A homeware brand that sells only online wants a robot vacuum cleaner for flats and small houses with hard floors and short rugs. Its customers sweep up crumbs, dust and pet hair every day. They want to switch the robot on and leave it alone, with no phone or map to set up.

It must clean up to the foot of the wall, pass under low furniture, notice what it runs into ahead and keep away from stairs. The owner empties it by hand, standing over it, without tools and without turning it over.

The robot travels by parcel carrier, and most returns of such goods come from rough handling, wound-up hair and tired batteries. Whatever catches hair at the floor's edges must therefore come off by hand for cleaning. The battery must be exchangeable at home with a screwdriver. The brand expects to sell 100,000 a year.

| Target or limit | Value |
|---|---|
| Width and length of the body | 320 mm at most |
| Height | 90 mm at most |
| Mass | 1.8 kg at most |
| Cleaning time on one charge | 1 h, at a mean draw of 15 W |
| Charging | within 5 h, from the brand's 19 V, 0.6 A adapter with a 5.5 x 2.1 mm barrel plug |
| Driving speed | at least 0.2 m/s |
| Suction | 1 kPa |
| Dust carried | 50 g, in at least 0.15 litre |
| Rug edges and door strips climbed | 8 mm |
| Parcel handling | works after drops of 0.8 m in its carton |
| Standards | IEC 60335-2-2; UN 38.3 if the cells are lithium |

# The design

## What the floor and the hand ask for

With its dust the robot weighs about 1.55 kg, or 15.2 N. Three cases size it:

- **An 8 mm edge.** This sets wheel torque, grip and the shape of the nose.
- **A hand pressing on the top, over the middle of the bin.** I allow 40 N.
- **A carton drop.** This loads everything that is only latched.

## Layout

| Choice | Taken | Rejected, and why |
|---|---|---|
| Outline | round, 284 mm | A 320 mm square with the same axle sweeps a radius of √(160² + 190²) = 248 mm when it turns. The round body needs 173 mm. |
| Pick-up | suction mouth and two side brushes | A brush roll cleans rugs better, but winds hair on bearings that the owner cannot reach easily. |
| Bin | lifts out of the top, in front | A rear drawer needs an air duct past the blower, which leaves only 9 mm to each wheel box. |
| Wheel arms | trailing | Forward pull presses a trailing wheel down by 30/45 = 0.67 N per newton. On a leading arm it would lift it by as much. |

The axle lies 30 mm behind the centre. By estimate the centre of mass is then 24 mm ahead of it, so the nose rests on one caster. The caster's roller is 124 mm ahead of the axle and carries 15.2 × 24/124 = 2.9 N, which leaves 6.1 N on each wheel. The hand in the middle of the lid, 95 mm ahead of the axle, adds 40 × 95/124 = 31 N to the caster.

## One gearbox, four times

Both wheels and both side brushes need a slow shaft from a small fast motor. Three spur stages of 12 to 48 teeth, module 0.5, give 64 to 1. Two stages of 8 to 1 would need a 96-tooth gear, 48 mm across. Round an axle 30 mm high, its case would hang about 3 mm above the floor.

The case has its pads and cam on both sides, so one pair of moulds serves all four places, 400,000 times a year.

| Axis | Needs | Gets |
|---|---|---|
| Wheel | 7.3 N × 20.4 mm = 0.15 N m at an 8 mm edge, which bears 20.4 mm ahead of the axle and so carries 15.2 × 100/103.6 = 14.7 N for both wheels | 2.5 mN m × 64 × 0.73 = 0.117 N m, rated at 0.11; 0.25 N m peak |
| Side brush | bristle drag, to be tested | 0.8 mN m × 64 × 0.73 = 0.037 N m, rated at 0.03, or 0.5 N at the tips |
| Fan | 1 kPa × 4 l/s = 4 W of air | 4.5 mN m at 13,000 rpm = 6.1 W |

At peak wheel torque the last pinion carries 0.25/0.012 = 21 N on 4 mm of tooth. With a form factor of about 0.3 that is 35 MPa, which acetal, yielding at about 65 MPa, stands in short bursts; its fatigue life is to be tested. The wheel's load puts 6.1 × 22.5/14 = 9.8 N on the outer bush, or 0.6 MPa.

At 75 rpm a 60 mm wheel runs at 0.24 m/s. The motor's rated 5,600 rpm would allow 87 rpm. With 9 V left in the battery, 87 × 9/12 = 65 rpm still give 0.2 m/s.

## Getting over the rug

Each wheel swings with its motor and gearbox about the motor's axis. It drops 45 × sin 15° = 11.6 mm, so the wheels still reach the floor when something under the belly lifts the robot by that much. The spring gives about 3 N, an estimate still to be tested. That is less than the wheel's share of the weight, so the arm normally rests on its upper stop.

A caster roller of 8 mm radius cannot climb an 8 mm edge. Two ramped skids, 4 mm above the floor, meet the edge first and leave the roller about half of it.

## Knowing what lies ahead

The bumper covers the front half and slides back 3 mm. Its two front pillars run in slots 114 mm apart, whose ends are the stops. A knock on one side rocks it 1° about the far pillar. The near switch paddle then moves (69 + 57) × 0.0175 = 2.2 mm and the far one 0.2 mm the other way, so the controller knows the side. A lip 11 mm above the floor feels edges that are too high to climb.

A crest on the bumper feels low furniture. The bumper's shell ends 68 mm above the floor and the dome rises to 81 mm, so without the crest, furniture with 68 to 81 mm of room would wedge the robot and never touch the bumper. The crest is 82 mm high and stands 119 mm from the centre. At a height of 68 mm the dome is only 105 mm out, so the crest touches first, even when it is pushed back 3 mm.

Three infrared sensors look down. The front one is 28 mm ahead of the caster's contact, and the side ones are 32 mm ahead of the axle. At 0.24 m/s that leaves about 0.12 s to stop. A switch over each arm reports a dropped wheel.

## Air and dust

The throat measures 50 × 11 mm, so 4 l/s pass at 7.3 m/s. Air rises through a chimney into the bin, lifts a rubber flap, crosses the filter and goes down to the fan between the wheels. It leaves round the fan motor through the top grille.

The 58 mm impeller has a tip speed of 39.5 m/s. Density times speed squared is 1.9 kPa, of which a simple fan reaches about half.

Two push-push latches hold the lid, which presses the bin onto two foam gaskets through sponge pads. The gaskets cover about 1,200 mm² and need at most 4 kPa, under 5 N in all. The latches hold 20 N each.

## Materials and processes

At this volume, tools for nearly every piece pay. Main walls are 1.6 to 2.5 mm thick, and most walls and ribs have 0.6 to 1° of draft. Only the shell's charging hole and the caster's axle holes need slides.

| Pieces | Material | Process |
|---|---|---|
| Chassis, shell, panel, grille, lid, bumper, nozzle, gear cases, wheels and covers, blower housings, bin, filter frame, battery door | ABS | injection moulding; panel painted |
| Motor pinion, output gear, impeller and shroud | PA6 | injection moulding |
| Cluster gears, caster fork and roller | acetal | injection moulding |
| Brush hub | PP | moulding, then drilling for the tufts |
| Tyres | natural rubber | pressed in a mould |
| Bumper strip, scraper | EPDM | pressed in a mould |
| Output shafts, caster pins | cold-heading steel | heading, nickel plating; shafts also turned |
| Gaskets, pads, flap, felts, sensor panes | foam, EPDM, felt, PC | die cutting |
| Springs | stainless steel 304 | coiling |
| Main and sensor boards | FR4 | etching and soldering |

Bought parts are motors, sintered bushes, gear pins, microswitches, latches, rocker, lamps, infrared sensors, connectors, bristle tufts, wheel clips, filter tape, screws, a nut and the battery. The battery has three 18650 cells in series, which give 11.1 V and 2,000 mAh, with protection. With 1,500 mAh a new battery would last 16.65 Wh / 15 W = 1.1 h, and miss the hour once it had lost more than a tenth of its capacity.

## Leads

One board behind the fan serves every motor, switch and sensor. Plugs that fit each other's sockets carry the same rail. Leads run forward in hooks on the wheel covers, with slack at the wheel motors, shell and battery. The rocker cuts the supply of all five drives. It is the only control, so there is no phone or map to set up, but the controller's program for covering a room isn't in the model yet.

## Assembly and service

1. Build the gearboxes and the blower.
2. Fit nozzle, caster, sensors, bumper switches and charging socket to the chassis.
3. Screw in the brush drives, lay in the wheel arms and close them with their covers.
4. Add blower, board and plugs.
5. Close the shell with six screws from below, then add the bumper.
6. Fit battery, door, brushes, bin and lid.

The owner lifts out the bin and filter, pulls off the brushes by hand and reaches the battery behind two screws.

## Check against the brief

| Target | Verdict |
|---|---|
| Body 320 mm, height 90 mm | met: 284 and 82 mm; turning brushes widen it to 294 mm |
| Mass 1.8 kg | met by estimate: 1.5 kg |
| 1 h at 15 W | met: 22.2 Wh / 15 W = 1.5 h with a new battery, and still 17.8 Wh / 15 W = 1.2 h at four fifths of its capacity |
| Charging in 5 h | to be tested: 2 Ah / 0.6 A = 3.3 h, plus the final taper. The battery takes at most 12.6 V × 0.6 A = 7.6 W of the adapter's 11.4 W |
| 0.2 m/s | met: 0.24 m/s |
| 1 kPa | missed by estimate, still to be tested: half of 1.9 kPa falls just short, and the fan must turn two thirds of its shaft power into air power at 4 l/s. A motor strong enough for that would draw about 4 W / (0.4 × 0.67) = 15 W by itself, if so small a fan is 40% efficient and its motor 67%. So the robot needs a smaller throat, which keeps the air's speed with less air, and a faster motor, whose draw must still be checked against the 15 W |
| 50 g, 0.15 litre | to be tested: about 0.19 litre ahead of the filter, but only 0.08 litre of it below the flap |
| 8 mm edge | to be tested: torque suffices only above its rating, and both wheels climbing together need a friction of 0.93. Rubber on a dusty floor may give less. If the test fails, the robot needs larger wheels, or a controller that takes edges slantwise, one wheel at a time |
| Foot of the wall | missed so far: bristles reach 5 mm past the side, but no sensor keeps the robot beside a wall. It needs an infrared distance sensor that looks sideways, whose window, lead and socket have still to be worked out, and then a test of whether this holds the robot within those 5 mm |
| Obstacles and stairs | to be tested at a table edge, and against furniture with 68 to 82 mm of room |
| Emptying, brushes, battery | battery met; to be tested are the pull that frees a brush and the push that frees the lid, since about 15.2 × 61/38 = 24 N over one latch tips the robot sideways |
| Carton drops | to be tested |
| Standards | to be tested |

The model that follows has neither the smaller throat and faster fan motor nor the sensor for walls. Both changes must be in it before release.

These weak spots stay open:

- Lid, bin and filter weigh about 90 g, so, with 5 N taken by the gaskets, the latches let go at 35 N / 0.09 kg, some 40 times gravity. The packing must bear on the lid and keep clear of the bumper's crest, and has still to be designed.
- Nothing looks down behind, so the robot may reverse only a short way. After a turn even that could drop it down the stairs onto someone, so the controller must back it no further than it has just driven straight ahead. Slipping wheels would make it count too far, so it needs a drop sensor behind, or proof at a stair's edge that the rule holds.
- On the wheels, the closed case is the gears' only seal against dust. They need the felt washers that the brush drives have.

design.py (build123d, millimetres) builds the pieces and their assembly, and ends with product, the parts list, where each made piece names the folder of its shop programs. Its other words: bodies: what moves as one, the first standing still; joins: how the copies of a body hold; joints: a tree, each at 0 in the pose drawn; after: joints that move first; stops: copies that meet at the end of a range; couples: gears, screws, belts and cables; followers: pushed along until they touch; rolls: how it runs on the floor; springs: their two ends; cables: drawn only; order: each copy with the way it comes from, and how far; show: about six seconds of the product at work; along: threaded on before the wire is fixed; bends: pressed aside as the other moves; in_place: wound, tied or threaded where it sits; limbs: a latch, tab or flap that bends as part of its piece; yearly: how many are made in a year; spec: the ratings, loads, sizes and flows of such a product; turn: leaves its place by turning; aside: pushed off its place meanwhile; drives: what moves each axis; tools: tool points with their payload. Part 1 of 3:

FILE: design.py
"""Round robot vacuum cleaner: two geared wheels, a caster, two side brushes, a blower and a lift-out bin. +y is forward."""

import functools
import math

from build123d import *


SIDES, HANDS = (1, -1), ("right", "left")
SKIN = 2.5  # shell, panel and lid
WALL, THIN, RIB = 2, 1.6, 1.2
DRAFT, RIB_DRAFT = 1, 0.6  # degrees
SEAM = 0.25

# Skin
BODY_R = 140
TOP = 81
DOME_R = 430
SHOULDER_R = 17
LEAN = 7
SKIRT_Z = 15
PANEL_R, PANEL_Y = 115, 1.5
PANEL_STRETCH = 2.5  # the panel runs on under the bumper
NOTCH_R = 17
NOTCH_BLEND = 13
SPLIT = ((115, -0.5), (123.5, -8.3), (132.5, -11.4), (150, -14))  # the shell's front edge, seen from above
LID_Y, LID_A, LID_B = 65, 77, 43
LID_NOTCH = (7, 3.6)
GRILLE_TIP = (51.5, 17.8)  # where the two arcs would meet
GRILLE_FRONT, GRILLE_REAR, GRILLE_ROUND = 10.6, -11.8, 2.4
SLOTS, SLOT_PITCH, SLOT_W, SLOT_MARGIN = 17, 5.15, 1.7, 1.7
SWITCH_Y, SWITCH_HOLE, SWITCH_BEZEL, SWITCH_SINK, SWITCH_DEPTH, SWITCH_TILT = -115.3, 15, 19, 0.5, 11, 10
SWITCH_TABS, SWITCH_TAB_L, SWITCH_KEY = (-4.4, 0, 4.4), 4, (1.8, 0.8)
LAMP_X, LAMP_Y, LAMP_Z, LAMP_D = 16.8, -124, 56.5, 3
JACK_ANGLE, JACK_Z, JACK_R, JACK_HOLE = -75, 33, 133, 11.5  # the hole passes the grip of a 5.5 x 2.1 barrel plug

# Bumper
BUMP, BUMP_YAW = 3, 1  # travel head on, and degrees that it rocks at a knock on one side
BUMPER_LIFT, BUMPER_Y, BUMPER_WALL = 2.8, 1.5, 1.8
BUMPER_GAP = 3.6
BUMPER_EDGE = ((0, 116.3), (44, 105.8), (88, 71.8), (110.5, 31.8), (114.2, 11.3))  # its inner edge, seen from above
STRIP_Z, STRIP_H, STRIP_T = 16, 11.5, 2
RETAINER_R, PILLAR_D, PILLAR_TOP = 134, 8.4, 47
LIP_R, LIP_Z = 137.2, 11  # feels the edges that are too high to climb
CREST_R, CREST_T, CREST_ROOT, CREST_Z, CREST_Y = 118.5, 1.4, 66.4, TOP + 1, 5  # feels the furniture that would wedge the dome
FRONT_PILLAR, SIDE_PILLAR, SIDE_PLAY = (57, 115.5), (128, 7), 2.4
BUMPER_PILLARS = [(s * x, y) for s in SIDES for x, y in (FRONT_PILLAR, SIDE_PILLAR)]
ROCK_SLIDE, ROCK_BACK = (x * math.radians(BUMP_YAW) for x in (FRONT_PILLAR[0], FRONT_PILLAR[0] + SIDE_PILLAR[0]))  # it rocks about the far front pillar
BUMP_SPRING_X, BUMP_SPRING_Y, BUMP_SPRING_D, BUMP_SPRING_WIRE, BUMP_SPRING_L = 45, 106, 6, 0.4, 16
BUMP_SWITCH_X, BUMP_SWITCH_Y, PADDLE_X, PADDLE_Y, BUMP_PRESSED = 63, 99, 69, 110, 0.6
SWITCH_SCREW_D, SWITCH_SCREW_L = 2.2, 12

# Tapping screws of 2.6 mm and their bosses
SCREW_D, SCREW_L, SCREW_HEAD = 2.6, 8, 4.9
PILOT, CLEAR, BOSS, HEAD_ROOM = 2.14, 2.9, 5.6, 5.6
SUNK_D, SUNK_Z = 8, 9.7  # cups that keep the heads under the belly flush

# Chassis
BELLY, FLOOR = 9.5, 12
DISH_R, DISH_RAMP, FLANGE_R, FLANGE_FRONT_R = 130, 4, 136, 135
FLANGE_Z = SKIRT_Z + 0.3
SHELF_Z = FLANGE_Z + WALL
SHELL_BOSS_Z = 52
SHELL_SCREWS = [(s * x, y) for s in SIDES for x, y in ((28, 104), (96, -75), (60, -105))]
PANEL_SCREWS = [(s * x, y) for s in SIDES for x, y in ((85, 50), (68, -79))]
PANEL_BOSS_L = 8.8
SHELL_RIBS, SHELL_RIB_R = (-18, -46, -90, -116, -134, -162), 131  # degrees
CROSS_RIBS = ((-50, 0.3, 63), (-76, 10, 92), (10, 28, 63), (84, 6.5, 57), (-20, 105, 128), (-50, 105, 118.5))  # y, from x, to x
LONG_RIBS = ((57, 10, 91), (70, -64, -108))  # x, from y, to y
DECK = SKIN + 0.05
SLOT_X, SLOT_Y = 25, (57, 68)  # suction throat: 550 mm2 pass 4 l/s at over 7 m/s
MOUTH_X, MOUTH_Z = 30, 5
NOZZLE_SCREWS = [(x, 41) for x in (-21, 0, 21)]
NOZZLE_T, SCRAPER_T, SCRAPER_X, SCRAPER_Y = 2.5, 1, 29, 55
SKID_X, SKID_T, SKID_Z, SKID_Y = 19, 2.4, 4, (88, 100, 110, 128.4)  # ramps that lift the caster onto a rug or sill
SENSOR_PLACES = [(0, 122, 180), (113, 2, 90), (-113, 2, 90)]  # x, y, turn
SENSOR_BOARD, SENSOR_SCREW_X, SENSOR_SOCKET_X = (29, 10.5), 10.5, -10
SENSOR_BODY, SENSOR_CLIPS, WINDOW = (10.2, 5.8, 7), 3.8, (6.6, 8.2, 1)
BAFFLE_T, BAFFLE_Z = 1.4, 11.3  # parts the lamp's pane from the receiver's
PANE_X = (BAFFLE_T + WINDOW[0]) / 2 + 0.15
SENSOR_Z = BAFFLE_Z + SENSOR_BODY[2]
VENT_W, VENT_PITCH = 2.4, 4
VENTS = [(y - k * VENT_PITCH, a, b) for y, a, b in ((-53.5, -10, 10), (-53.5, 18, 32), (-65.5, 12.5, 32)) for k in range(3)]  # y, from x, to x
PCB_T = 1.6

# Battery of three 18650 cells
CELL_D, PACK_L, PACK_Y, WRAP = 18.4, 68, -101.7, 0.3
PACK_Z = BELLY + CELL_D / 2 + WRAP
PACK_RISE = CELL_D * math.sin(math.radians(60))
DOOR_SCREWS = [(s * 43, PACK_Y) for s in SIDES]
INLINE_Y, INLINE_Z, INLINE = -73.5, 25, (11, 6, 9)

# Gearbox, used for both wheels and both brushes: z runs from the motor's face to the output
MODULE, PINION_TEETH, WHEEL_TEETH, SHIFT, BACKLASH = 0.5, 12, 48, 0.3, 0.08
STAGE = WHEEL_TEETH / PINION_TEETH
CENTRES = MODULE * (PINION_TEETH + WHEEL_TEETH) / 2
ARM = 3 * CENTRES
CASE_R, CASE_H = 15, 16
COVER_Z = CASE_H + WALL
CLUSTER_Z, CLUSTER_WHEEL, CLUSTER_L = (3, 7), 3, 7.5
OUTPUT_Z, OUTPUT_W = 10.5, 4
END_PLAY = 0.2
PIN_D, PIN_L, PIN_Z = 2, 16, 1
SHAFT_D, SHAFT_END, HEX_Z, HEX_END, HEX_AF, TIP_D = 3.96, 30.3, 22.6, 28.6, 3.4, 3.3
THRUST_D, THRUST_Z = 6, 14.8
GROOVE_D, GROOVE_W, CLIP_D, CLIP_T = 2.3, 0.7, 6, 0.6  # DIN 6799 2.3
BUSH_BORE, BUSH_D, BUSH_L, BUSH_LAND = 4, 8, 4, 2.8
BEARING_END = 21.5
CASE_SCREWS = [(-8.5, 8), (ARM + 11.7, -11.7), (-8.5, -8), (ARM + 11.7, 11.7)]
COLLAR_D, COLLAR_L, STUB_D, STUB_END = 28, 7, 8, 24.5
NOSE_END, PAD_X, PAD_Y, CAM_X, CAM_W, STOP_X = 67, (33, 50), 16.5, 7, 3, 38
MOTOR_D, MOTOR_SHAFT, MOTOR_SCREW_Y, MOTOR_BOSS = 24.4, 2, 8.5, 6.4  # face of the 370 and 310 motors
WHEEL_MOTOR_L, BRUSH_MOTOR_L, MOTOR_TAPPED = 30.8, 18.4, 3.6

# Wheels on trailing arms, with the motors ahead of the axle
WHEEL_R, WHEEL_W, TRACK, AXLE_Y = 30, 14, 190, -30
RIM_R, LUGS, LUG_H = 26, 24, 1.5
PIVOT_Y = AXLE_Y + ARM
GEARBOX_X = 68.5
DROP = 15  # degrees: the wheel drops further than the belly stands above the floor
BOX_X, BOX_STEP_X, BOX_OUT_X, BOX_HALF, BOX_FRONT = 62, 92, 106, 35, 34
ARCH_R, ARCH_CHAMFER = 33.5, 3  # the arch clears the tyre as it is stretched on its rim, and the chamfer clears the shell's ledge
HOOD_SCREWS = [(57.5, -19, 0), (110.5, -38, 180), (75, 38.5, -90)]  # x, y, way to the wall
HOOD_DOWELS, DOWEL_D, DOWEL_L = [(57.5, -28, 0), (110.5, -29, 180)], 2.6, 6
HOOK_X, HOOK_YS, HOOK_Z, HOOK_TOP = 54, (-36, -6), 43.5, 66  # hooks that keep the leads beside the cover
SPRING_X = GEARBOX_X + WALL / 2
WHEEL_SPRING_D, WHEEL_SPRING_WIRE, WHEEL_SPRING_L = 8.5, 0.5, 13.5
LIFT_SWITCH_X, LIFT_SWITCH_Y, LIFT_SWITCH_Z, LIFT_PRESSED = 78, 9.2, 54.3, 11.7
BARB_Y = LIFT_SWITCH_Y + 3.5  # clear of the cam

# Subminiature lever microswitch 20 x 10
MICRO_L, MICRO_H, MICRO_T, MICRO_BELOW, MICRO_PITCH, MICRO_HOLE = 19.8, 10.2, 6.4, 2.9, 9.5, 2.35
MICRO_HINGE, MICRO_REACH, MICRO_LIFT, MICRO_SWING, MICRO_PLUNGER = (-8.6, 7.6), 16, 12.5, 12.3, -2.5
MICRO_TABS, MICRO_TAB_L = (-8, 0.8, 8), 6.4  # common, normally open, normally closed

# Side brushes and caster
BRUSH_X, BRUSH_Y, BRUSH_SKEW, BRUSH_COVER_Z = 87, 75, 29, 19.8
BRUSH_R, HUB_R, HUB_Z, HUB_RIM_Z, HUB_RIB, HUB_POCKET_R = 60, 13, 7, 12, 4.4, 17
TUFTS, TUFT_D, TUFT_Z, TUFT_DEPTH, TUFT_RAKE = 2, 2.6, 9.6, 7, 14  # left free, the tips would reach 2 under the floor
BRISTLE_D = 0.66
TUFT = Plane((HUB_R, 0, TUFT_Z), z_dir=Vector(1, 0, 0).rotate(Axis.Y, TUFT_RAKE))
BRUSH_PARK = (126, 54)
FINGER_ROOM, FINGER_ROOT, FINGER_BARB = 8, 12.2, 0.38
HUB_TOP, HUB_GROOVE_Z = (BRUSH_COVER_Z + COVER_Z - z for z in (HEX_Z, HEX_END + GROOVE_W / 2))
FELT_T = 1
CASTER_Y, CASTER_TRAIL, ROLLER_R, ROLLER_W = 99, 5, 8, 8.4
ROLLER_PIN_L, ROLLER_PIN_HEAD, ROLLER_PIN_X = 13, (3.4, 0.8), 6.65
CUP_R, CUP_Z, FORK_Z, STEM_D, STEM_HEAD, STEM_TOP = 15.4, 21.7, 17, 4, (6.4, 1.4), 29

# Blower
FAN_Y, FAN_BASE_Z, FAN_COVER_Z, DUCT_TOP = -18, 21, 36.2, 70
IMPELLER_R, EYE_R, BLADES, BLADE_Z, BLADE_H, DISC_T = 29, 12, 9, 25, 7, 1.4
FAN_MOTOR_D, FAN_MOTOR_L, FAN_SHAFT, FAN_SCREW_X, FAN_BOSS = 27.7, 32.6, 2.3, 8, 10  # face of the 365 motor
VOLUTE_TURN, NECK_R, NECK_GAP = -30, 13.6, 0.4
FAN_COVER_SCREWS = [(-19.4, 14.1), (33.8, -45.7), (-28.6, -45.7)]
FAN_SCREWS = [(20, 25.5), (-20, 25.5), (14, -62)]
DUCT_X, DUCT_Y = 50.5, (-37, 19)
NICHE, NICHE_Z = ((28.5, 30), (28.5, 4.5), (35, 1), (70, 1), (70, 30)), 55  # room under the duct for a wheel motor's tail
PORT_X, PORT_Y = 29, (34, 41)
FOAM, FOAM_FITTED = 3, 2

# Bin
BIN_X, BIN_Y, BIN_CORNER, BIN_TOP, WELL_GAP, WELL_Z = 59, (30.5, 92.5), 26, 63, 0.7, 26
STEP_Z = FAN_BASE_Z + THIN + FOAM_FITTED
SUMP_X, SUMP_Y, SUMP_Z = 52, (47.5, 79), FLOOR + FOAM_FITTED
CHIMNEY_TOP, FLAP_T, FLAP_Y = 40, 0.3, 59.4
COVER_LIP, COVER_PLAY = 4.5, 0.2
TAB_X, TAB_W, TAB_L, TAB_BEND, BEAD, BEAD_Z = 14, 7, 14, 2, 0.25, 51  # the cover's four snap tabs
FIN_T, FIN_Y, FIN_TOP = 2.4, 41.4, 75
FILTER_X, FILTER_Y, FILTER_T, MAT_T = 50, 42, 4, 2
TAPE, TAPE_FITTED = 2, 1.4
FILTER_H = BIN_TOP - STEP_Z - THIN
FILTER = Plane((0, FILTER_Y, BIN_TOP - FILTER_H / 2), x_dir=(-1, 0, 0), z_dir=(0, 1, 0)).location
BIN_PAD_X, BIN_PAD_Y, BIN_PAD, BIN_PAD_T, BIN_PAD_FITTED = 38, 60, 14, 6, 4.4

# Push-push latches under the lid's notches; heights are from the latch's mouth
LATCH_X, LATCH_Z, POCKET_Z, POCKET_W = LID_A - LID_NOTCH[0], 61, 56, 16
LATCH_CASE, LATCH_DEPTH = (-5.1, 4.7, -4.1, 4.1), 17
LID_PUSH, LID_POP, JAW_HINGE, JAW_SWING = 1.3, 5, (2.45, -4.6), 25
STRIKER_TIP, STRIKER_BARB = -4.6, (1.2, -2)

# Main board and its JST sockets
# XH for the supply, PH for motors and sensors, ZH for switches and lamps: plugs that fit each other's sockets carry the same rail.
BOARD_Y, BOARD_Z, BOARD_SIZE = -66, 47, (112, 48)
BOARD_SCREWS = [(s * 50, y) for s in SIDES for y in (-47, -85.5)]
BOARD_SLOT = (12, 6.5)  # the battery's plug comes up through it
WIRE, POWER_WIRE, BEND_R = 1, 1.3, 4.4
JST = {  # poles, pitch, width, height
    "ZH2": (2, 1.5, 3.5, 4.5), "PH2": (2, 2, 4.5, 6), "PH3": (3, 2, 4.5, 6), "PH6": (6, 2, 4.5, 6), "XH2": (2, 2.5, 5.75, 7), "XH3": (3, 2.5, 5.75, 7), "XH4": (4, 2.5, 5.75, 7),
}
PLUG_RISE, PLUG_GRIP = 1.5, 0.06
FRONT_ROW, REAR_ROW, SIDE_ROW = -46.5, -85.5, 51.5
SOCKETS = {  # kind, x, y, turn
    "fan": ("PH2", 0, FRONT_ROW, 0), "front drop": ("PH3", 22, FRONT_ROW, 0),
    "battery": ("XH3", 0, REAR_ROW, 0), "switch": ("XH4", 28.5, REAR_ROW, 0), "jack": ("XH2", 41, REAR_ROW, 0),
    **{f"{hand} {name}": (kind, s * x, y, turn) for s, hand in zip(SIDES, HANDS) for name, kind, x, y, turn in (
        ("wheel", "PH6", 37, FRONT_ROW, 0), ("lamp", "ZH2", 17, REAR_ROW, 0),
        ("bump", "ZH2", SIDE_ROW, -55, 90), ("brush", "PH2", SIDE_ROW, -62, 90), ("drop", "PH3", SIDE_ROW, -70, 90), ("lift", "ZH2", SIDE_ROW, -78, 90))},
}
UP = (Align.CENTER, Align.CENTER, Align.MIN)
DOWN = (Align.CENTER, Align.CENTER, Align.MAX)


def tan(degrees):
    return math.tan(math.radians(degrees))


def dome_z(x, y):
    return TOP - DOME_R + math.sqrt(DOME_R**2 - x * x - y * y)


def wall_r(z):
    return BODY_R - (z - SKIRT_Z) * tan(LEAN)


def oblong(x0, x1, y0, y1, corner=0):
    """A rectangle between two x and two y."""
    with BuildSketch() as plan:
        with Locations(((x0 + x1) / 2, (y0 + y1) / 2)):
            RectangleRounded(abs(x1 - x0), abs(y1 - y0), corner) if corner else Rectangle(abs(x1 - x0), abs(y1 - y0))
    return plan.sketch


def prism(plan, z0, z1):
    with BuildPart() as solid:
        extrude(plan.moved(Pos(0, 0, z0)), z1 - z0, dir=(0, 0, 1))
    return solid.part


def tapered(plan, wide, narrow, draft=DRAFT):
    """The plan at height wide, drawn in by the draft toward height narrow."""
    face = plan.face()
    solid = Solid.extrude_taper(face if face.normal_at().Z > 0 else -face, (0, 0, abs(narrow - wide)), draft)
    return (solid if narrow > wide else solid.mirror(Plane.XY)).moved(Pos(0, 0, wide))


def rib(x0, x1, y0, y1, root, tip):
    return tapered(oblong(x0, x1, y0, y1), root, tip, RIB_DRAFT)


def rod(x, y, d, z0, z1):
    return Solid.make_cylinder(d / 2, abs(z1 - z0), Plane((x, y, min(z0, z1))))


def peg(x, y, d, root, tip, draft=RIB_DRAFT):
    """A drafted boss or core pin, d across at its tip."""
    length = abs(tip - root)
    return Solid.make_cone(d / 2 + length * tan(draft), d / 2, length, Plane((x, y, root), z_dir=(0, 0, tip - root)))


def pilot(x, y, mouth, floor, d=PILOT):
    """The cored hole for a tapping screw, d across at its mouth."""
    return peg(x, y, d - 2 * abs(floor - mouth) * tan(RIB_DRAFT), mouth, floor)


# ---------------------------------------------------------------- skin

def dome(depth):
    """All that lies this far or further under the top's sphere."""
    return Solid.make_sphere(DOME_R - depth, Plane((0, 0, TOP - DOME_R), x_dir=(0, 0, -1), z_dir=(1, 0, 0)))


@functools.cache
def skin(depth, lift=0, shift=0, seam=90):
    """The round body, depth under its outside."""
    foot = BODY_R + SKIRT_Z * tan(LEAN) - depth / math.cos(math.radians(LEAN))
    with BuildPart() as body:
        with BuildSketch(Plane.XZ) as section:
            Polygon((0, 0), (foot, 0), (foot - 100 * tan(LEAN), 100), (0, 100), align=None)
            with Locations((0, TOP - DOME_R)):
                Circle(DOME_R + lift - depth, mode=Mode.INTERSECT)
            fillet([v for v in section.vertices() if v.X > 1 and v.Y > 1], SHOULDER_R - depth)
        revolve(axis=Axis.Z)
    return body.part.moved(Location((0, shift, 0), (0, 0, seam)))


@functools.cache
def panel_plan(grow=0):
    with BuildSketch() as plan:
        with Locations((0, PANEL_Y + PANEL_STRETCH / 2)):
            SlotCenterToCenter(PANEL_STRETCH, 2 * (PANEL_R + grow), rotation=90)
        with Locations((0, SWITCH_Y)):
            Circle(NOTCH_R - grow, mode=Mode.SUBTRACT)
        fillet([v for v in plan.vertices() if v.Y < -100 and abs(v.X) < NOTCH_R + 1 and math.hypot(v.X, v.Y - PANEL_Y) > PANEL_R + grow - 0.01], NOTCH_BLEND + grow)
    return plan.sketch


@functools.cache
def lid_plan(grow=0):
    with BuildSketch() as plan:
        with Locations((0, LID_Y)):
            Ellipse(LID_A + grow, LID_B + grow)
    return plan.sketch


@functools.cache
def grille_plan(grow=0):
    x, y = GRILLE_TIP
    with BuildSketch() as plan:
        with BuildLine():
            ThreePointArc((-x, y), (0, GRILLE_FRONT), (x, y))
            ThreePointArc((x, y), (0, GRILLE_REAR), (-x, y))
        make_face()
        fillet(plan.vertices(), GRILLE_ROUND)
        if grow:
            offset(amount=grow)
    return plan.sketch


def duct_plan(grow=0):
    """The exhaust duct, round the grille and the fan motor."""
    return oblong(-DUCT_X - grow, DUCT_X + grow, DUCT_Y[0] - grow, DUCT_Y[1] + grow, 4 + grow)


def bin_plan(grow=0):
    return oblong(-BIN_X - grow, BIN_X + grow, BIN_Y[0] - grow, BIN_Y[1] + grow, BIN_CORNER + grow)


def ahead_of_split(shift=0):
    """What lies ahead of the shell's front edges."""
    a, b, c, d = [(x, y + shift) for x, y in SPLIT]
    with BuildSketch() as plan:
        with BuildLine():
            ThreePointArc(a, b, c)
            Polyline(c, d, (d[0], 160), (0, 160))
            Polyline(a, (a[0] - 4, a[1] + 8), (0, a[1] + 8))
            mirror(about=Plane.YZ)
        make_face()
    return plan.sketch


SWITCH_LEAN = math.degrees(math.asin(-SWITCH_Y / DOME_R))
SWITCH_PLACE = Location((0, SWITCH_Y, dome_z(0, SWITCH_Y)), (SWITCH_LEAN, 0, 0)) * Pos(0, 0, -SWITCH_SINK)
JACK_PLACE = Rot(0, 0, JACK_ANGLE) * Location((JACK_R, 0, JACK_Z), (0, 90, 0))
LATCHES = [Location((s * LATCH_X, LID_Y, LATCH_Z), 90 - 90 * s) for s in SIDES]
LID_BED = DECK + LID_PUSH + 0.1  # the deck lies deeper where the lid is pushed in


@functools.cache
def shell_form(depth):
    """What lies under the shell's top side at that depth: skin, sunk deck, the lid's bed, bin well, latch pockets and screw cups."""
    with BuildPart() as recess:
        add(prism(panel_plan(SEAM + depth), 55, 90))
        add(dome(DECK + depth), mode=Mode.SUBTRACT)
    with BuildPart() as bed:
        add(prism(lid_plan(1.5 + depth), 55, 90))
        add(dome(LID_BED + depth), mode=Mode.SUBTRACT)
    with BuildPart() as form:
        add(skin(depth))
        add(recess.part, mode=Mode.SUBTRACT)
        add(bed.part, mode=Mode.SUBTRACT)
        add(tapered(bin_plan(WELL_GAP + depth + (TOP - BIN_TOP) * tan(DRAFT)), TOP, WELL_Z if depth else WELL_Z - 1), mode=Mode.SUBTRACT)
        for s in SIDES:
            pocket = oblong(s * (BIN_X - 8), s * (LID_A + 0.5 + depth), LID_Y - POCKET_W / 2 - depth, LID_Y + POCKET_W / 2 + depth, 1 + depth)
            add(tapered(pocket, TOP - 7, POCKET_Z - depth), mode=Mode.SUBTRACT)
        add([peg(x, y, BOSS + 1.2 + 2 * depth, TOP, dome_z(x, y) - PANEL_BOSS_L - depth, DRAFT) for x, y in PANEL_SCREWS], mode=Mode.SUBTRACT)
    return form.part


def latch_plan(grow=0):
    x0, x1, y0, y1 = LATCH_CASE
    return oblong(x0 - grow, x1 + grow, y0 - grow, y1 + grow)


def jack_core():
    """The charging hole, in line with the socket."""
    return rod(0, 0, JACK_HOLE, 0, 40).moved(JACK_PLACE)


def make_top_shell():
    with BuildPart() as front:  # the bumper's place
        add(tapered(ahead_of_split(-0.7), TOP, 0, RIB_DRAFT))
        with BuildPart(mode=Mode.SUBTRACT):
            add(prism(panel_plan(SEAM - 0.1), 0, TOP))
    with BuildSketch() as opening:  # over the blower, the board and the wheels
        with Locations((0, PANEL_Y)):
            Circle(PANEL_R - 2.5)
        add(oblong(-120, 120, -69, DUCT_Y[1] + 5), mode=Mode.INTERSECT)
        add(oblong(-58, 58, -92, -60, 6))
    with BuildPart() as ribs:  # on the wall, to the rear bosses and round the lamps
        add([peg(s * LAMP_X, LAMP_Y, BOSS, LAMP_Z + 7, LAMP_Z + 1) for s in SIDES])
        add([rib(SHELL_RIB_R, BODY_R, -0.9, 0.9, LAMP_Z, SHELF_Z + 5.3).rotate(Axis.Z, angle) for angle in SHELL_RIBS])
        add([rib(math.hypot(x, y), BODY_R, -0.75, 0.75, TOP - 12, SHELL_BOSS_Z + 1).rotate(Axis.Z, math.degrees(math.atan2(y, x))) for x, y in SHELL_SCREWS if y < 0])
        add(skin(WALL / 2), mode=Mode.INTERSECT)
    with BuildPart() as shell:
        add(shell_form(0))
        add(shell_form(SKIN), mode=Mode.SUBTRACT)
        add(ribs.part)
        split(bisect_by=Plane.XY.offset(SKIRT_Z))
        add(front.part, mode=Mode.SUBTRACT)
        add(prism(opening.sketch, 55, TOP), mode=Mode.SUBTRACT)
        # bosses and the latches' holes
        for x, y in SHELL_SCREWS:
            top = dome_z(x, y) - LID_BED * (math.hypot(x, y) < PANEL_R)
            add(peg(x, y, BOSS, top - SKIN / 2, SHELL_BOSS_Z))
            add(pilot(x, y, SHELL_BOSS_Z, top - SKIN + 0.5), mode=Mode.SUBTRACT)
        add([rod(x, y, CLEAR, 50, TOP) for x, y in PANEL_SCREWS], mode=Mode.SUBTRACT)
        add([prism(latch_plan(0.1), POCKET_Z - SKIN - LATCH_Z, POCKET_Z - LATCH_Z).moved(place) for place in LATCHES], mode=Mode.SUBTRACT)
        # lamps, switch and charging socket
        add([rod(s * LAMP_X, LAMP_Y, LAMP_D + 0.05, LAMP_Z, TOP) for s in SIDES], mode=Mode.SUBTRACT)
        add([rod(s * LAMP_X, LAMP_Y, LAMP_D + 1, LAMP_Z + 4.2, TOP) for s in SIDES], mode=Mode.SUBTRACT)
        with Locations(SWITCH_PLACE):
            Cone(SWITCH_BEZEL / 2 + 0.3, SWITCH_BEZEL / 2 + 4.3, 2 * SWITCH_SINK, align=UP, mode=Mode.SUBTRACT)
            Cylinder(SWITCH_HOLE / 2, 8, mode=Mode.SUBTRACT)
            Box(SWITCH_KEY[0] + 0.2, SWITCH_HOLE / 2 + SWITCH_KEY[1], 8, align=(Align.CENTER, Align.MIN, Align.CENTER), mode=Mode.SUBTRACT)  # keyway
        add(jack_core(), mode=Mode.SUBTRACT)
    return shell.part


def domed(plan, outer, inner):
    """A plate of that outline between two depths under the dome."""
    with BuildPart() as plate:
        add(prism(plan, 50, TOP + 1))
        add(dome(outer), mode=Mode.INTERSECT)
        add(dome(inner), mode=Mode.SUBTRACT)
    return plate.part


def make_top_panel():
    with BuildPart() as under:  # duct rim and bosses
        add(tapered(duct_plan(RIB + 0.45), TOP, DUCT_TOP + FOAM_FITTED, RIB_DRAFT))
        add(tapered(duct_plan(0.45), DUCT_TOP, TOP, RIB_DRAFT), mode=Mode.SUBTRACT)
        add([peg(x, y, BOSS - 0.4, TOP, dome_z(x, y) - PANEL_BOSS_L) for x, y in PANEL_SCREWS])
        add(dome(WALL / 2), mode=Mode.INTERSECT)
    with BuildPart() as panel:
        add(domed(panel_plan(), 0, SKIN))
        add(under.part)
        add([prism(lid_plan(SEAM), 50, TOP + 1), prism(grille_plan(SEAM), 50, TOP + 1)], mode=Mode.SUBTRACT)
        add([pilot(x, y, dome_z(x, y) - PANEL_BOSS_L, dome_z(x, y) - 1.8) for x, y in PANEL_SCREWS], mode=Mode.SUBTRACT)
    return panel.part


def make_grille():
    field = grille_plan(-SLOT_MARGIN).face()
    with BuildPart() as slots:
        for k in range(SLOTS):
            x = (k - (SLOTS - 1) / 2) * SLOT_PITCH
            span = field.intersect(Edge.make_line((x, -30), (x, 30)))[0].bounding_box()
            with BuildSketch(mode=Mode.PRIVATE) as slot:
                with Locations((x, span.center().Y)):
                    SlotOverall(span.size.Y + 0.2, SLOT_W + 0.2, rotation=90)
            add(tapered(slot.sketch, dome_z(x, span.center().Y) - 4.5, TOP + 1, 1.5))
    with BuildSketch() as flange:  # cemented under the panel
        add(grille_plan(1.8))
        add(grille_plan(-1.1), mode=Mode.SUBTRACT)
    with BuildPart() as grille:
        add(domed(grille_plan(), 0.2, SKIN + 0.3))
        add(domed(flange.sketch, SKIN + 0.03, SKIN + RIB))
        add(slots.part, mode=Mode.SUBTRACT)
    return grille.part


def notch(place):
    """The notch in the lid's end: the mould forms the striker's barb through it."""
    return rib(0, LID_NOTCH[0] + 2, -LID_NOTCH[1] / 2, LID_NOTCH[1] / 2, 10, STRIKER_BARB[1]).moved(place)


def lid_end():
    """The striker, and the pointed ribs that centre the lid as it goes down; origin on the latch's mouth"""
    root, tip, (barb, barb_z) = 10, POCKET_Z + 2 - LATCH_Z, STRIKER_BARB
    with BuildPart() as striker:
        with BuildSketch(Plane.XZ):
            Polygon((-3, root), (-3, STRIKER_TIP + 1.6), (-1.4, STRIKER_TIP), (0, STRIKER_TIP), (barb + 0.2, barb_z - 0.6), (barb + 0.2, root), align=None)
        extrude(amount=3, both=True)
        add(rib(-2.3, barb + 0.12, -1.7, 1.7, root, STRIKER_TIP), mode=Mode.INTERSECT)
    with BuildPart() as along:
        add([rib(-4, LID_NOTCH[0] - 1.2, e * 5.7, e * 7.1, root, tip) for e in SIDES])
        add(tapered(oblong(-20, LID_NOTCH[0] + 0.4, -20, 20), root, tip, 18), mode=Mode.INTERSECT)
    with BuildPart() as across:
        add(rib(-8.6, -7.1, 0.4 - POCKET_W / 2, POCKET_W / 2 - 0.4, root + 1, tip))
        add(tapered(oblong(-20, 20, -1 - POCKET_W / 2, POCKET_W / 2 + 1), root + 1, tip, 16), mode=Mode.INTERSECT)
    return [*striker.solids(), *along.solids(), *across.solids()]


def make_lid():
    """Pushed at its ends, it latches; pushed again, it springs up far enough to be gripped."""
    with BuildPart() as under:
        add([feature.moved(place) for feature in lid_end() for place in LATCHES])
        with Locations(*[(s * BIN_PAD_X, BIN_PAD_Y) for s in SIDES]):  # ribs that press the bin down by its pads
            with GridLocations(BIN_PAD / 3, 0, 3, 1):
                add(rib(-0.7, 0.7, 1.5 - BIN_PAD / 2, BIN_PAD / 2 - 1.5, TOP - 4, BIN_TOP + THIN + BIN_PAD_FITTED))
        add(dome(WALL / 2), mode=Mode.INTERSECT)
    with BuildPart() as lid:
        add(domed(lid_plan(), 0, SKIN))
        add(under.part)
        add([notch(place) for place in LATCHES], mode=Mode.SUBTRACT)
    return lid.part


# ---------------------------------------------------------------- bumper

def bumper_skin(depth):
    return skin(depth, BUMPER_LIFT, BUMPER_Y, -90)


@functools.cache
def bumper_plan():
    a, b, c, d = [(x, y + BUMPER_GAP) for x, y in SPLIT]
    with BuildSketch() as plan:
        with BuildLine():
            Spline(*BUMPER_EDGE, (a[0] + 1.3, a[1] - 1.2), b, c, tangents=((1, 0), (1, -0.15)))
            Polyline(c, d, (d[0], 160), (0, 160))
            mirror(about=Plane.YZ)
        make_face()
    return plan.sketch


def make_bumper():
    flange, rest = TOP - 12, SHELF_Z + 0.05
    spring_end = BUMP_SPRING_Y + BUMP_SPRING_L
    with BuildPart() as inside:  # bosses, paddles and the ribs that ride on the chassis
        add([peg(x, y, BOSS, flange, PILLAR_TOP) for x, y in BUMPER_PILLARS])
        for s in SIDES:
            add(rib(s * BUMP_SPRING_X - 1, s * BUMP_SPRING_X + 1, spring_end - 0.55, 145, flange, rest))
            add(rib(s * BUMP_SPRING_X - 1, s * BUMP_SPRING_X + 1, spring_end - 6, spring_end + 1, flange, SHELF_Z + BUMP_SPRING_D + 0.6))
            add(rib(s * PADDLE_X - 1, s * PADDLE_X + 1, PADDLE_Y - 0.55, 135, flange, rest))
            add(rib(s * 129, s * 145, 23, 25, flange, rest))
            x, y = FRONT_PILLAR  # backs the pillar's foot, so that a knock goes straight to the stop
            add([rib(s * x - 1, s * x + 1, y + PILLAR_D / 2 - 0.5, 135, flange, rest), rib(s * x - 1, s * x + 1, y + 2, y + PILLAR_D, flange, PILLAR_TOP + 0.5)])
        add(bumper_skin(WALL / 2), mode=Mode.INTERSECT)
    half, splay = CREST_T / 2, (CREST_Z - CREST_ROOT) * tan(RIB_DRAFT)
    with BuildPart() as crest:  # origin on the bumper's centre; its ends slope at 45 degrees
        with BuildSketch(Plane.XZ):
            Polygon((CREST_R - half - splay, CREST_ROOT), (CREST_R + half + splay, CREST_ROOT), (CREST_R + half, CREST_Z - 0.4), (CREST_R + half - 0.4, CREST_Z),
                    (CREST_R - half + 0.4, CREST_Z), (CREST_R - half, CREST_Z - 0.4), align=None)
        revolve(axis=Axis.Z)
        add(tapered(oblong(-150, 150, CREST_Y, 150), CREST_ROOT - 1, CREST_Z + 1, 45), mode=Mode.INTERSECT)
    with BuildPart() as bumper:
        add(bumper_skin(0))
        add(bumper_skin(BUMPER_WALL), mode=Mode.SUBTRACT)
        split(bisect_by=Plane.XY.offset(SKIRT_Z))
        extrude(bumper_plan(), TOP, dir=(0, tan(RIB_DRAFT), 1), mode=Mode.INTERSECT)
        add(inside.part)
        add(crest.part.moved(Pos(0, BUMPER_Y, 0)))
        add([pilot(x, y, PILLAR_TOP, PILLAR_TOP + 12.5) for x, y in BUMPER_PILLARS], mode=Mode.SUBTRACT)
    return bumper.part


def make_bumper_strip():
    """Origin on the bumper's centre."""
    z0, z1 = STRIP_Z, STRIP_Z + STRIP_H
    past = math.degrees(math.asin((BUMPER_Y - SPLIT[2][1] - BUMPER_GAP + 0.4) / BODY_R))
    with BuildPart() as strip:
        with BuildSketch(Plane.XZ.rotated((0, 0, -past))) as section:
            Polygon((wall_r(z0) + 0.03, z0), (wall_r(z0) + STRIP_T, z0), (wall_r(z1) + STRIP_T, z1), (wall_r(z1) + 0.03, z1), align=None)
            fillet(section.vertices().sort_by(Axis.Y)[-2:].sort_by(Axis.X)[-1], 0.9)
        revolve(axis=Axis.Z, revolution_arc=180 + 2 * past)
    return strip.part


def make_bumper_retainer():
    """Screwed under the bumper; its front pillars run in the chassis' slots, and those at the sides float"""
    def plan(outer, inner):
        with BuildSketch() as ring:
            with Locations(*[Location((x, y), math.degrees(math.atan2(y, x))) for x, y in BUMPER_PILLARS]):
                Circle(PILLAR_D / 2 + 1.5)
                Rectangle(10, PILLAR_D + 3, align=(Align.MIN, Align.CENTER))
            with Locations((0, BUMPER_Y)):
                add(Face(Wire.make_circle(outer), [Wire.make_circle(inner)]))
                Circle(outer, mode=Mode.INTERSECT)
            add(oblong(-150, 150, SPLIT[2][1] + BUMPER_GAP, 150), mode=Mode.INTERSECT)
        return ring.sketch

    with BuildPart() as retainer:
        add(prism(plan(BODY_R - 0.3, RETAINER_R), SKIRT_Z - WALL, SKIRT_Z))
        add(prism(plan(LIP_R, LIP_R - BUMPER_WALL), LIP_Z, SKIRT_Z - WALL))
        with Locations(*[Location((x, y), math.degrees(math.atan2(y, x))) for x, y in BUMPER_PILLARS]):  # the feet are ribbed, not solid
            add(prism(oblong(0, 6, -PILLAR_D / 2 + 0.3, PILLAR_D / 2 - 0.3, 1), LIP_Z, SKIRT_Z - WALL), mode=Mode.SUBTRACT)
        add([peg(x, y, PILLAR_D - 0.1, SKIRT_Z, SHELF_Z + 0.3, DRAFT) for x, y in BUMPER_PILLARS])
        add([peg(x, y, PILLAR_D - 0.8, SHELF_Z + 0.3, PILLAR_TOP) for x, y in BUMPER_PILLARS])
        add([peg(x, y, HEAD_ROOM - 0.3, LIP_Z, PILLAR_TOP - WALL) for x, y in BUMPER_PILLARS], mode=Mode.SUBTRACT)
        add([rod(x, y, CLEAR, PILLAR_TOP - WALL, PILLAR_TOP) for x, y in BUMPER_PILLARS], mode=Mode.SUBTRACT)
    return retainer.part


# ---------------------------------------------------------------- gearbox

def gear_plan(teeth, shift, phase=0, addendum=1):
    """Involute teeth of 20 degrees."""
    pitch_r, pressure = MODULE * teeth / 2, math.radians(20)
    base, root, tip = pitch_r * math.cos(pressure), pitch_r + MODULE * (shift - 1.25), pitch_r + MODULE * (shift + addendum)
    thickness = MODULE * (math.pi / 2 + 2 * shift * math.tan(pressure)) - BACKLASH / 2

    def flank(r, tooth, way):
        roll = math.acos(min(base / r, 1))
        half = thickness / 2 / pitch_r + math.tan(pressure) - pressure - math.tan(roll) + roll
        angle = math.radians(phase + 360 * tooth / teeth) + way * half
        return r * math.cos(angle), r * math.sin(angle)

    start = base if base - root > 0.1 else root
    with BuildSketch() as plan:
        with BuildLine():
            for k in range(teeth):
                for way in (-1, 1):
                    ThreePointArc(flank(start, k, way), flank((start + tip) / 2, k, way), flank(tip, k, way))
                    if start > root:
                        Line(flank(root, k, way), flank(start, k, way))
                Line(flank(tip, k, -1), flank(tip, k, 1))
                Line(flank(root, k, 1), flank(root, k + 1, -1))
        make_face()
    return plan.sketch


@functools.cache
def pinion_plan():
    return gear_plan(PINION_TEETH, SHIFT, addendum=0.9)


@functools.cache
def wheel_plan():
    return gear_plan(WHEEL_TEETH, -SHIFT, 180 / WHEEL_TEETH)


def lead_in(x, y, d, z, way, size=0.3):
    """The chamfer at the mouth of a bore of d that opens toward way."""
    return Solid.make_cone(d / 2 + size, d / 2 - 0.1, size + 0.1, Plane((x, y, z), z_dir=(0, 0, -way)))


def make_motor_pinion():
    with BuildPart() as pinion:
        extrude(pinion_plan(), CLUSTER_WHEEL + 1, dir=(0, 0, 1))
        Cylinder((MOTOR_SHAFT - 0.06) / 2, 20, mode=Mode.SUBTRACT)
        add(lead_in(0, 0, MOTOR_SHAFT - 0.06, 0, -1), mode=Mode.SUBTRACT)
    return pinion.part


def make_cluster_gear():
    with BuildPart() as gear:
        extrude(wheel_plan(), CLUSTER_WHEEL, dir=(0, 0, 1))
        extrude(pinion_plan(), CLUSTER_L, dir=(0, 0, 1))
        with BuildSketch(Plane.XY.offset(CLUSTER_WHEEL)):
            Circle(9.7)
            Circle(4.2, mode=Mode.SUBTRACT)
        extrude(amount=-1.2, mode=Mode.SUBTRACT)  # web
        Cylinder(PIN_D / 2 + 0.06, 20, mode=Mode.SUBTRACT)
        add(lead_in(0, 0, PIN_D + 0.12, 0, -1), mode=Mode.SUBTRACT)
    return gear.part


def make_output_gear():
    with BuildPart() as gear:
        extrude(wheel_plan(), OUTPUT_W, dir=(0, 0, 1))
        with Locations((0, 0, WALL)):
            Cylinder(9.5, OUTPUT_W, align=UP, mode=Mode.SUBTRACT)
        add(peg(0, 0, 7.4, WALL, THRUST_Z - OUTPUT_Z))
        Cylinder((SHAFT_D - 0.08) / 2, 20, mode=Mode.SUBTRACT)
        add(lead_in(0, 0, SHAFT_D - 0.08, THRUST_Z - OUTPUT_Z, 1), mode=Mode.SUBTRACT)
    return gear.part


def hexagon(flats, z0, z1):
    with BuildPart() as bar:
        with BuildSketch(Plane.XY.offset(z0)):
            RegularPolygon(flats / 2, 6, major_radius=False)
        extrude(amount=z1 - z0)
    return bar.part


def make_output_shaft():
    """The collar bears on the outer bush; the hexagon drives the wheel or the brush, and the groove keeps it on."""
    with BuildPart() as shaft:
        add(rod(0, 0, SHAFT_D, WALL + END_PLAY, HEX_Z))  # its knurl under the gear is drawn plain
        add([rod(0, 0, THRUST_D, THRUST_Z, CASE_H - END_PLAY), hexagon(HEX_AF, HEX_Z, HEX_END)])
        add([rod(0, 0, GROOVE_D, HEX_END, SHAFT_END), rod(0, 0, TIP_D, HEX_END + GROOVE_W, SHAFT_END)])
        ends = shaft.edges().sort_by(Axis.Z)
        chamfer([ends[0], ends[-1]], 0.4)
    return shaft.part


def case_plan(r):
    with BuildSketch() as plan:
        with Locations((ARM / 2, 0)):
            SlotCenterToCenter(ARM, 2 * r)
    return plan.sketch


def bush_seat(mouth, floor):
    """A long lead-in, then the land that grips the bush."""
    land = floor + math.copysign(BUSH_LAND, mouth - floor)
    return [rod(ARM, 0, BUSH_D - 0.08, land, floor), peg(ARM, 0, BUSH_D - 0.08, mouth, land, 12)]


def make_gear_case():
    with BuildPart() as case:
        add(prism(case_plan(CASE_R), 0, WALL))
        add(tapered(case_plan(CASE_R), WALL, CASE_H))
        add(tapered(case_plan(CASE_R - 1.65), CASE_H, WALL, RIB_DRAFT), mode=Mode.SUBTRACT)
        add([rod(x, y, BOSS + 0.1, 0, WALL) for x, y in CASE_SCREWS])
        add([peg(x, y, BOSS - 0.4, WALL, CASE_H, DRAFT) for x, y in CASE_SCREWS])
        add([pilot(x, y, CASE_H, WALL + 1) for x, y in CASE_SCREWS], mode=Mode.SUBTRACT)
        # seats of the two pins and the inner bush
        for k, z in enumerate(CLUSTER_Z, 1):
            add(peg(k * CENTRES, 0, 4.2, WALL, z - END_PLAY, 2))
            add([rod(k * CENTRES, 0, PIN_D + 0.04, PIN_Z, z), lead_in(k * CENTRES, 0, PIN_D + 0.04, z - END_PLAY, 1, 0.2)], mode=Mode.SUBTRACT)
        add(peg(ARM, 0, BUSH_D + 3.4, WALL, WALL + BUSH_L + 0.4))
        add(bush_seat(WALL + BUSH_L + 0.4, WALL), mode=Mode.SUBTRACT)
        # the collar round the motor is the inner trunnion
        add(peg(0, 0, 2 * CASE_R - 0.3, 0, 3 - COLLAR_L - 0.1, 2))
        add(peg(0, 0, COLLAR_D - 0.1, 0, -COLLAR_L, DRAFT))
        add(peg(0, 0, MOTOR_D + 0.3, -COLLAR_L, 0, DRAFT), mode=Mode.SUBTRACT)
        Cylinder(MOTOR_BOSS / 2 + 0.05, 3 * WALL, mode=Mode.SUBTRACT)
        add([rod(0, s * MOTOR_SCREW_Y, 2.2, 0, WALL) for s in SIDES], mode=Mode.SUBTRACT)
        # the nose lands flat on the chassis' floor when the wheel has dropped
        tip = (WHEEL_R - FLOOR) / math.cos(math.radians(DROP)) - NOSE_END * tan(DROP)
        root = tip + (NOSE_END - ARM - CASE_R + 1) * tan(DROP)
        with BuildSketch(Plane.XY.offset(-1)):
            Polygon((ARM + CASE_R - 1, -root), (NOSE_END, -tip), (NOSE_END, tip), (ARM + CASE_R - 1, root), align=None)
        extrude(amount=WALL + 2)
        # on each side, so that the case suits left and right: the pad for spring and upper stop, a fin that finds the spring, and the lift switch's cam
        for s in SIDES:
            add(prism(oblong(*PAD_X, s * (CASE_R - 1), s * PAD_Y), -1.8, 3.6))
            with BuildSketch():
                Polygon(*[(ARM + x, s * (PAD_Y + y)) for x, y in ((-3.3, -1), (3.3, -1), (3.3, 0.3), (-1.5, 3), (-2.7, 3), (-3.3, 0.3))[::s]], align=None)
            extrude(amount=WALL, dir=(0, 0, 1))
            cam = oblong(CAM_X - CAM_W / 2, CAM_X + CAM_W / 2, s * (CASE_R - 1.2), s * PAD_Y)
            add([prism(cam, 0, WALL), tapered(cam, WALL, CASE_H - 3)])
    return case.part


def make_gear_cover():
    with BuildPart() as cover:
        with BuildSketch(Plane.XY.offset(CASE_H)):
            add(case_plan(CASE_R - 0.15))
            with Locations(*CASE_SCREWS):
                Circle(BOSS / 2)
                Circle(CLEAR / 2, mode=Mode.SUBTRACT)
        extrude(amount=WALL)
        with BuildSketch(Plane.XY.offset(CASE_H)):  # spigot
            add(case_plan(CASE_R - 1.75))
            add(case_plan(CASE_R - 2.95), mode=Mode.SUBTRACT)
            add(oblong(-3, ARM - 9, -20, 20), mode=Mode.INTERSECT)
        extrude(amount=-1.2)
        for k, z in enumerate(CLUSTER_Z, 1):
            end = z + CLUSTER_L + END_PLAY
            add(peg(k * CENTRES, 0, 4.2, CASE_H, end))
            add([rod(k * CENTRES, 0, PIN_D + 0.04, end, PIN_Z + PIN_L + 0.1), lead_in(k * CENTRES, 0, PIN_D + 0.04, end, -1, 0.2)], mode=Mode.SUBTRACT)
        add(peg(ARM, 0, BUSH_D + 3.4, COVER_Z, BEARING_END))
        add(bush_seat(CASE_H, CASE_H + BUSH_L), mode=Mode.SUBTRACT)
        add(rod(ARM, 0, BUSH_BORE + 0.6, CASE_H, BEARING_END), mode=Mode.SUBTRACT)
        # outer trunnion
        add(peg(0, 0, STUB_D + 2, COVER_Z, BEARING_END - 0.4))
        add(peg(0, 0, STUB_D - 0.06, COVER_Z, STUB_END))
        add(lead_in(0, 0, STUB_D - 3, CASE_H, -1), mode=Mode.SUBTRACT)
        add(peg(0, 0, STUB_D - 3.2, CASE_H, STUB_END - THIN), mode=Mode.SUBTRACT)
    return cover.part


# ---------------------------------------------------------------- wheels and caster

WHEEL_Z = TRACK / 2 - GEARBOX_X  # the wheel's middle, along the output shaft


def make_wheel():
    z0, z1, web = WHEEL_Z - WHEEL_W / 2, WHEEL_Z + WHEEL_W / 2, HEX_END - WALL / 2
    with BuildPart() as wheel:
        with BuildSketch(Plane.XZ):
            Polygon((RIM_R - 1.7, z0), (RIM_R - 0.1, z0), (RIM_R, web), (RIM_R - 0.08, z1), (RIM_R - 1.7, z1), (RIM_R - 1.8, HEX_END), (0, HEX_END),
                    (0, HEX_Z), (3.8, HEX_Z), (3.9, HEX_END - WALL), (RIM_R - 1.85, HEX_END - WALL), align=None)
        revolve(axis=Axis.Z)
        with PolarLocations(0, 6):
            add(rib(3, RIM_R - 1, -RIB / 2, RIB / 2, web, HEX_Z + 1))
            add(rib(RIM_R - 1, RIM_R + 0.8, -1, 1, web, z0))  # keys for the tyre
        add([hexagon(HEX_AF - 0.06, HEX_Z, HEX_END), lead_in(0, 0, HEX_AF + 0.2, HEX_Z, -1)], mode=Mode.SUBTRACT)
    return wheel.part


def make_tyre():
    """Stretched on its wheel. Two staggered rows of lugs; one lug points along y."""
    with BuildPart() as tyre:
        with Locations((0, 0, WHEEL_Z)):
            Cylinder(WHEEL_R - LUG_H, WHEEL_W)
        for way in SIDES:
            with BuildSketch(Plane.XY.offset(WHEEL_Z)):
                with PolarLocations(WHEEL_R - 1, LUGS, start_angle=(1 - way) * 90 / LUGS):
                    Rectangle(3, 4.6)
                Circle(WHEEL_R, mode=Mode.INTERSECT)
            extrude(amount=way * WHEEL_W / 2)
        with Locations((0, 0, WHEEL_Z)):
            Cylinder(RIM_R - 0.65, WHEEL_W, mode=Mode.SUBTRACT)
            with PolarLocations(RIM_R, 6):
                Box(1.6, 2, WHEEL_W, mode=Mode.SUBTRACT)
    return tyre.part


def wheel_box(inset, wide, narrow):
    """Round the wheel, and round the gearbox ahead of it."""
    plans = oblong(BOX_X + inset, BOX_OUT_X - inset, AXLE_Y - BOX_HALF + inset, AXLE_Y + BOX_HALF - inset), oblong(BOX_X + inset, BOX_STEP_X - inset, AXLE_Y, BOX_FRONT - inset, 5 - inset)
    return [tapered(plan, wide, narrow, RIB_DRAFT) for plan in plans]


def trunnion_bores():
    pivot = Plane((0, PIVOT_Y, WHEEL_R), z_dir=(1, 0, 0))
    return [Solid.make_cylinder(COLLAR_D / 2 + 0.12, 6, pivot.offset(BOX_X - 2)), Solid.make_cylinder(STUB_D / 2 + 0.12, 6, pivot.offset(BOX_STEP_X - 4))]


@functools.cache
def hood_form(depth):
    inset, r = 0.2 + depth, ARCH_R - depth
    half = BOX_HALF - inset - 0.1
    touch = math.acos(r / half)
    roof = LIFT_SWITCH_Z + MICRO_BELOW + THIN
    with BuildPart() as arch:
        with BuildSketch(Plane((BOX_X, AXLE_Y, WHEEL_R), x_dir=(0, 1, 0), z_dir=(1, 0, 0))):
            with BuildLine():
                u, v = r * math.cos(touch), r * math.sin(touch)
                Polyline((-u, v), (-half, 0), (half, 0), (u, v))
                ThreePointArc((u, v), (0, r), (-u, v))
            make_face()
        extrude(amount=BOX_OUT_X - BOX_X)
        chamfer(arch.edges().group_by(Axis.X)[-1].sort_by(Axis.Z)[1:], ARCH_CHAMFER + depth * tan(45 / 2))
        add(tapered(oblong(BOX_X + inset, BOX_OUT_X - inset, -100, 100), WHEEL_R, TOP), mode=Mode.INTERSECT)
    with BuildPart() as form:
        add(arch.part)
        add(tapered(oblong(BOX_X + inset, BOX_STEP_X - inset, AXLE_Y - 8, BOX_FRONT - inset, 5 - inset), WHEEL_R, roof - depth))
    return form.part


def barb_window():
    """The opening in the cover's roof through which the two barbs are cored."""
    x, y, foot = LIFT_SWITCH_X, BARB_Y, LIFT_SWITCH_Z + MICRO_BELOW
    return rib(x - MICRO_T / 2 - 0.25, x + MICRO_T / 2 + 0.25, y - 2.8, y + 2.8, foot + 4, foot - MICRO_H - 0.1)

@functools.cache
def make_right_wheel_cover():
    pad = WHEEL_R + PAD_Y
    seat, stop, bore = pad + WHEEL_SPRING_L, PIVOT_Y - STOP_X, WHEEL_SPRING_D - 2 * WHEEL_SPRING_WIRE
    foot = LIFT_SWITCH_Z + MICRO_BELOW
    x, y = LIFT_SWITCH_X, LIFT_SWITCH_Y
    half, barb = MICRO_T / 2, foot - MICRO_H - 0.1
    with BuildPart() as arms:  # the lift switch snaps between them from below
        add(rib(x - half - 1.4, x + half + 1.4, BARB_Y - 2.5, BARB_Y + 2.5, foot + 0.5, barb - 1))
        with BuildSketch(Plane.XZ.shift_origin((x, 0, barb))):
            Polygon((0.55 - half, 0), (0.55 - half, -0.25), (-half - 0.1, -1), (half + 0.1, -1), (half - 0.55, -0.25), (half - 0.55, 0), align=None)
        extrude(amount=BODY_R, both=True, mode=Mode.SUBTRACT)
    with BuildPart() as inside:
        # the spring is pushed onto this peg, and comes with the cover
        add([peg(SPRING_X, AXLE_Y, WHEEL_SPRING_D + 0.6, seat + 5, seat), peg(SPRING_X, AXLE_Y, bore + 0.06, seat, seat - 1.5), peg(SPRING_X, AXLE_Y, bore - 2, seat - 1.5, seat - 7, 6)])
        # upper stop: the case's pad bears on a cross of ribs beside the axle
        add([rib(BOX_X, SPRING_X + 3, stop - 1.1, stop + 1.1, seat + 3, pad), rib(SPRING_X - 1.1, SPRING_X + 1.1, stop, PIVOT_Y - PAD_X[0], seat + 3, pad)])
        add([rib(x - half - 1.6, x + half + 1.6, BARB_Y + e * 4, y + e * (MICRO_L / 2 + 1.6), seat + 3, foot - 5) for e in SIDES])
        add(hood_form(THIN / 2), mode=Mode.INTERSECT)
    with BuildPart() as cover:
        add(hood_form(0))
        with BuildSketch(Plane.XY.offset(WHEEL_R)):
            with Locations(*[Location((u, v, 0), turn) for u, v, turn in HOOD_SCREWS + HOOD_DOWELS]):
                Circle(BOSS / 2 + 0.4)
                Rectangle(5.6, BOSS + 0.8, align=(Align.MIN, Align.CENTER))
            with Locations(*[(u, v) for u, v, _ in HOOD_SCREWS]):
                Circle(CLEAR / 2, mode=Mode.SUBTRACT)
        extrude(amount=WALL)
        for u, v, _ in HOOD_DOWELS:
            add([peg(u, v, DOWEL_D - 0.05, WHEEL_R, WHEEL_R - 2), peg(u, v, DOWEL_D - 1.4, WHEEL_R - 2, WHEEL_R - DOWEL_L, 9)])
        for v in HOOK_YS:
            add([prism(oblong(HOOK_X, BOX_X + 1, v - 2, v + 2), HOOK_Z, HOOK_Z + WALL), rib(HOOK_X, HOOK_X + 1.8, v - 2, v + 2, HOOK_Z + WALL, HOOK_TOP)])
        add(hood_form(THIN), mode=Mode.SUBTRACT)
        add(inside.part)
        add(trunnion_bores(), mode=Mode.SUBTRACT)
        add(tapered(oblong(x - half - 0.3, x + half + 0.3, y - MICRO_L / 2 - 0.3, y + MICRO_L / 2 + 0.3), foot - 5.5, foot, 2), mode=Mode.SUBTRACT)
        add(arms.part)
        add(barb_window(), mode=Mode.SUBTRACT)
        add(peg(SPRING_X, AXLE_Y, bore - 4.6, seat + 6, seat - 5.5, 5), mode=Mode.SUBTRACT)
        add(rib(x - 2.1, x + 2.1, y - 9.1, y + 9.1, foot + 6, foot - 1), mode=Mode.SUBTRACT)
    return cover.part


def make_left_wheel_cover():
    with BuildPart() as cover:
        add(mirror(make_right_wheel_cover(), Plane.YZ, mode=Mode.PRIVATE))
    return cover.part


def make_caster_fork():
    """Origin on the floor under the stem."""
    r, cheek = CUP_R - 0.6, ROLLER_W / 2 + 0.3
    with BuildPart() as fork:
        add(peg(0, 0, 2 * r - 0.2, BELLY + 1, FORK_Z + WALL))
        add(peg(0, 0, 2 * r - 2.8, BELLY + 1, FORK_Z), mode=Mode.SUBTRACT)
        add(peg(0, 0, STEM_D + 4, FORK_Z + WALL, CUP_Z))
        with BuildPart() as cheeks:
            with BuildSketch(Plane.YZ):
                with Locations((-CASTER_TRAIL, ROLLER_R)):
                    Circle(3.2)
                Polygon((-CASTER_TRAIL - 3.2, ROLLER_R), (-CASTER_TRAIL + 3.2, ROLLER_R), (6, FORK_Z + 0.5), (-CASTER_TRAIL - 4.5, FORK_Z + 0.5), align=None)
            extrude(amount=10, both=True)
            add(tapered(oblong(-cheek - 2.2, cheek + 2.2, -20, 20), FORK_Z + 1, 0, RIB_DRAFT), mode=Mode.INTERSECT)
            add(tapered(oblong(-cheek - 0.1, cheek + 0.1, -20, 20), 0, FORK_Z + 1, RIB_DRAFT), mode=Mode.SUBTRACT)
        add([rod(0, 0, STEM_D - 0.08, FORK_Z, CUP_Z), lead_in(0, 0, STEM_D - 0.08, CUP_Z, 1)], mode=Mode.SUBTRACT)
        with Locations(Location((0, -CASTER_TRAIL, ROLLER_R), (0, 90, 0))):
            Cylinder((PIN_D - 0.06) / 2, 2 * r, mode=Mode.SUBTRACT)
    return fork.part


def make_caster_roller():
    with BuildPart() as roller:
        with BuildSketch(Plane.XZ):
            h = ROLLER_W / 2
            with BuildLine():
                Polyline((ROLLER_R - 0.8, h), (ROLLER_R - 2.4, h), (ROLLER_R - 2.5, 1), (2.7, 1), (2.6, h), (PIN_D / 2 + 0.4, h), (PIN_D / 2 + 0.1, h - 0.3), (PIN_D / 2 + 0.1, 0))
                mirror(about=Plane.XZ)
                ThreePointArc((ROLLER_R - 0.8, h), (ROLLER_R, 0), (ROLLER_R - 0.8, -h))
            make_face()
        revolve(axis=Axis.Z)
    return roller.part


def headed_pin(d, length, head_d, head_h):
    """Origin under the head."""
    with BuildPart() as pin:
        Cylinder(d / 2, length, align=DOWN)  # its knurl in the fork is drawn plain
        chamfer(pin.edges().sort_by(Axis.Z)[0], d / 10)
        Cylinder(head_d / 2, head_h, align=UP)
        chamfer(pin.edges().sort_by(Axis.Z)[-1], 0.3)
    return pin.part


def make_caster_stem():
    return headed_pin(STEM_D, STEM_TOP + 0.3 - FORK_Z, *STEM_HEAD)


def make_roller_pin():
    return headed_pin(PIN_D, ROLLER_PIN_L, *ROLLER_PIN_HEAD)
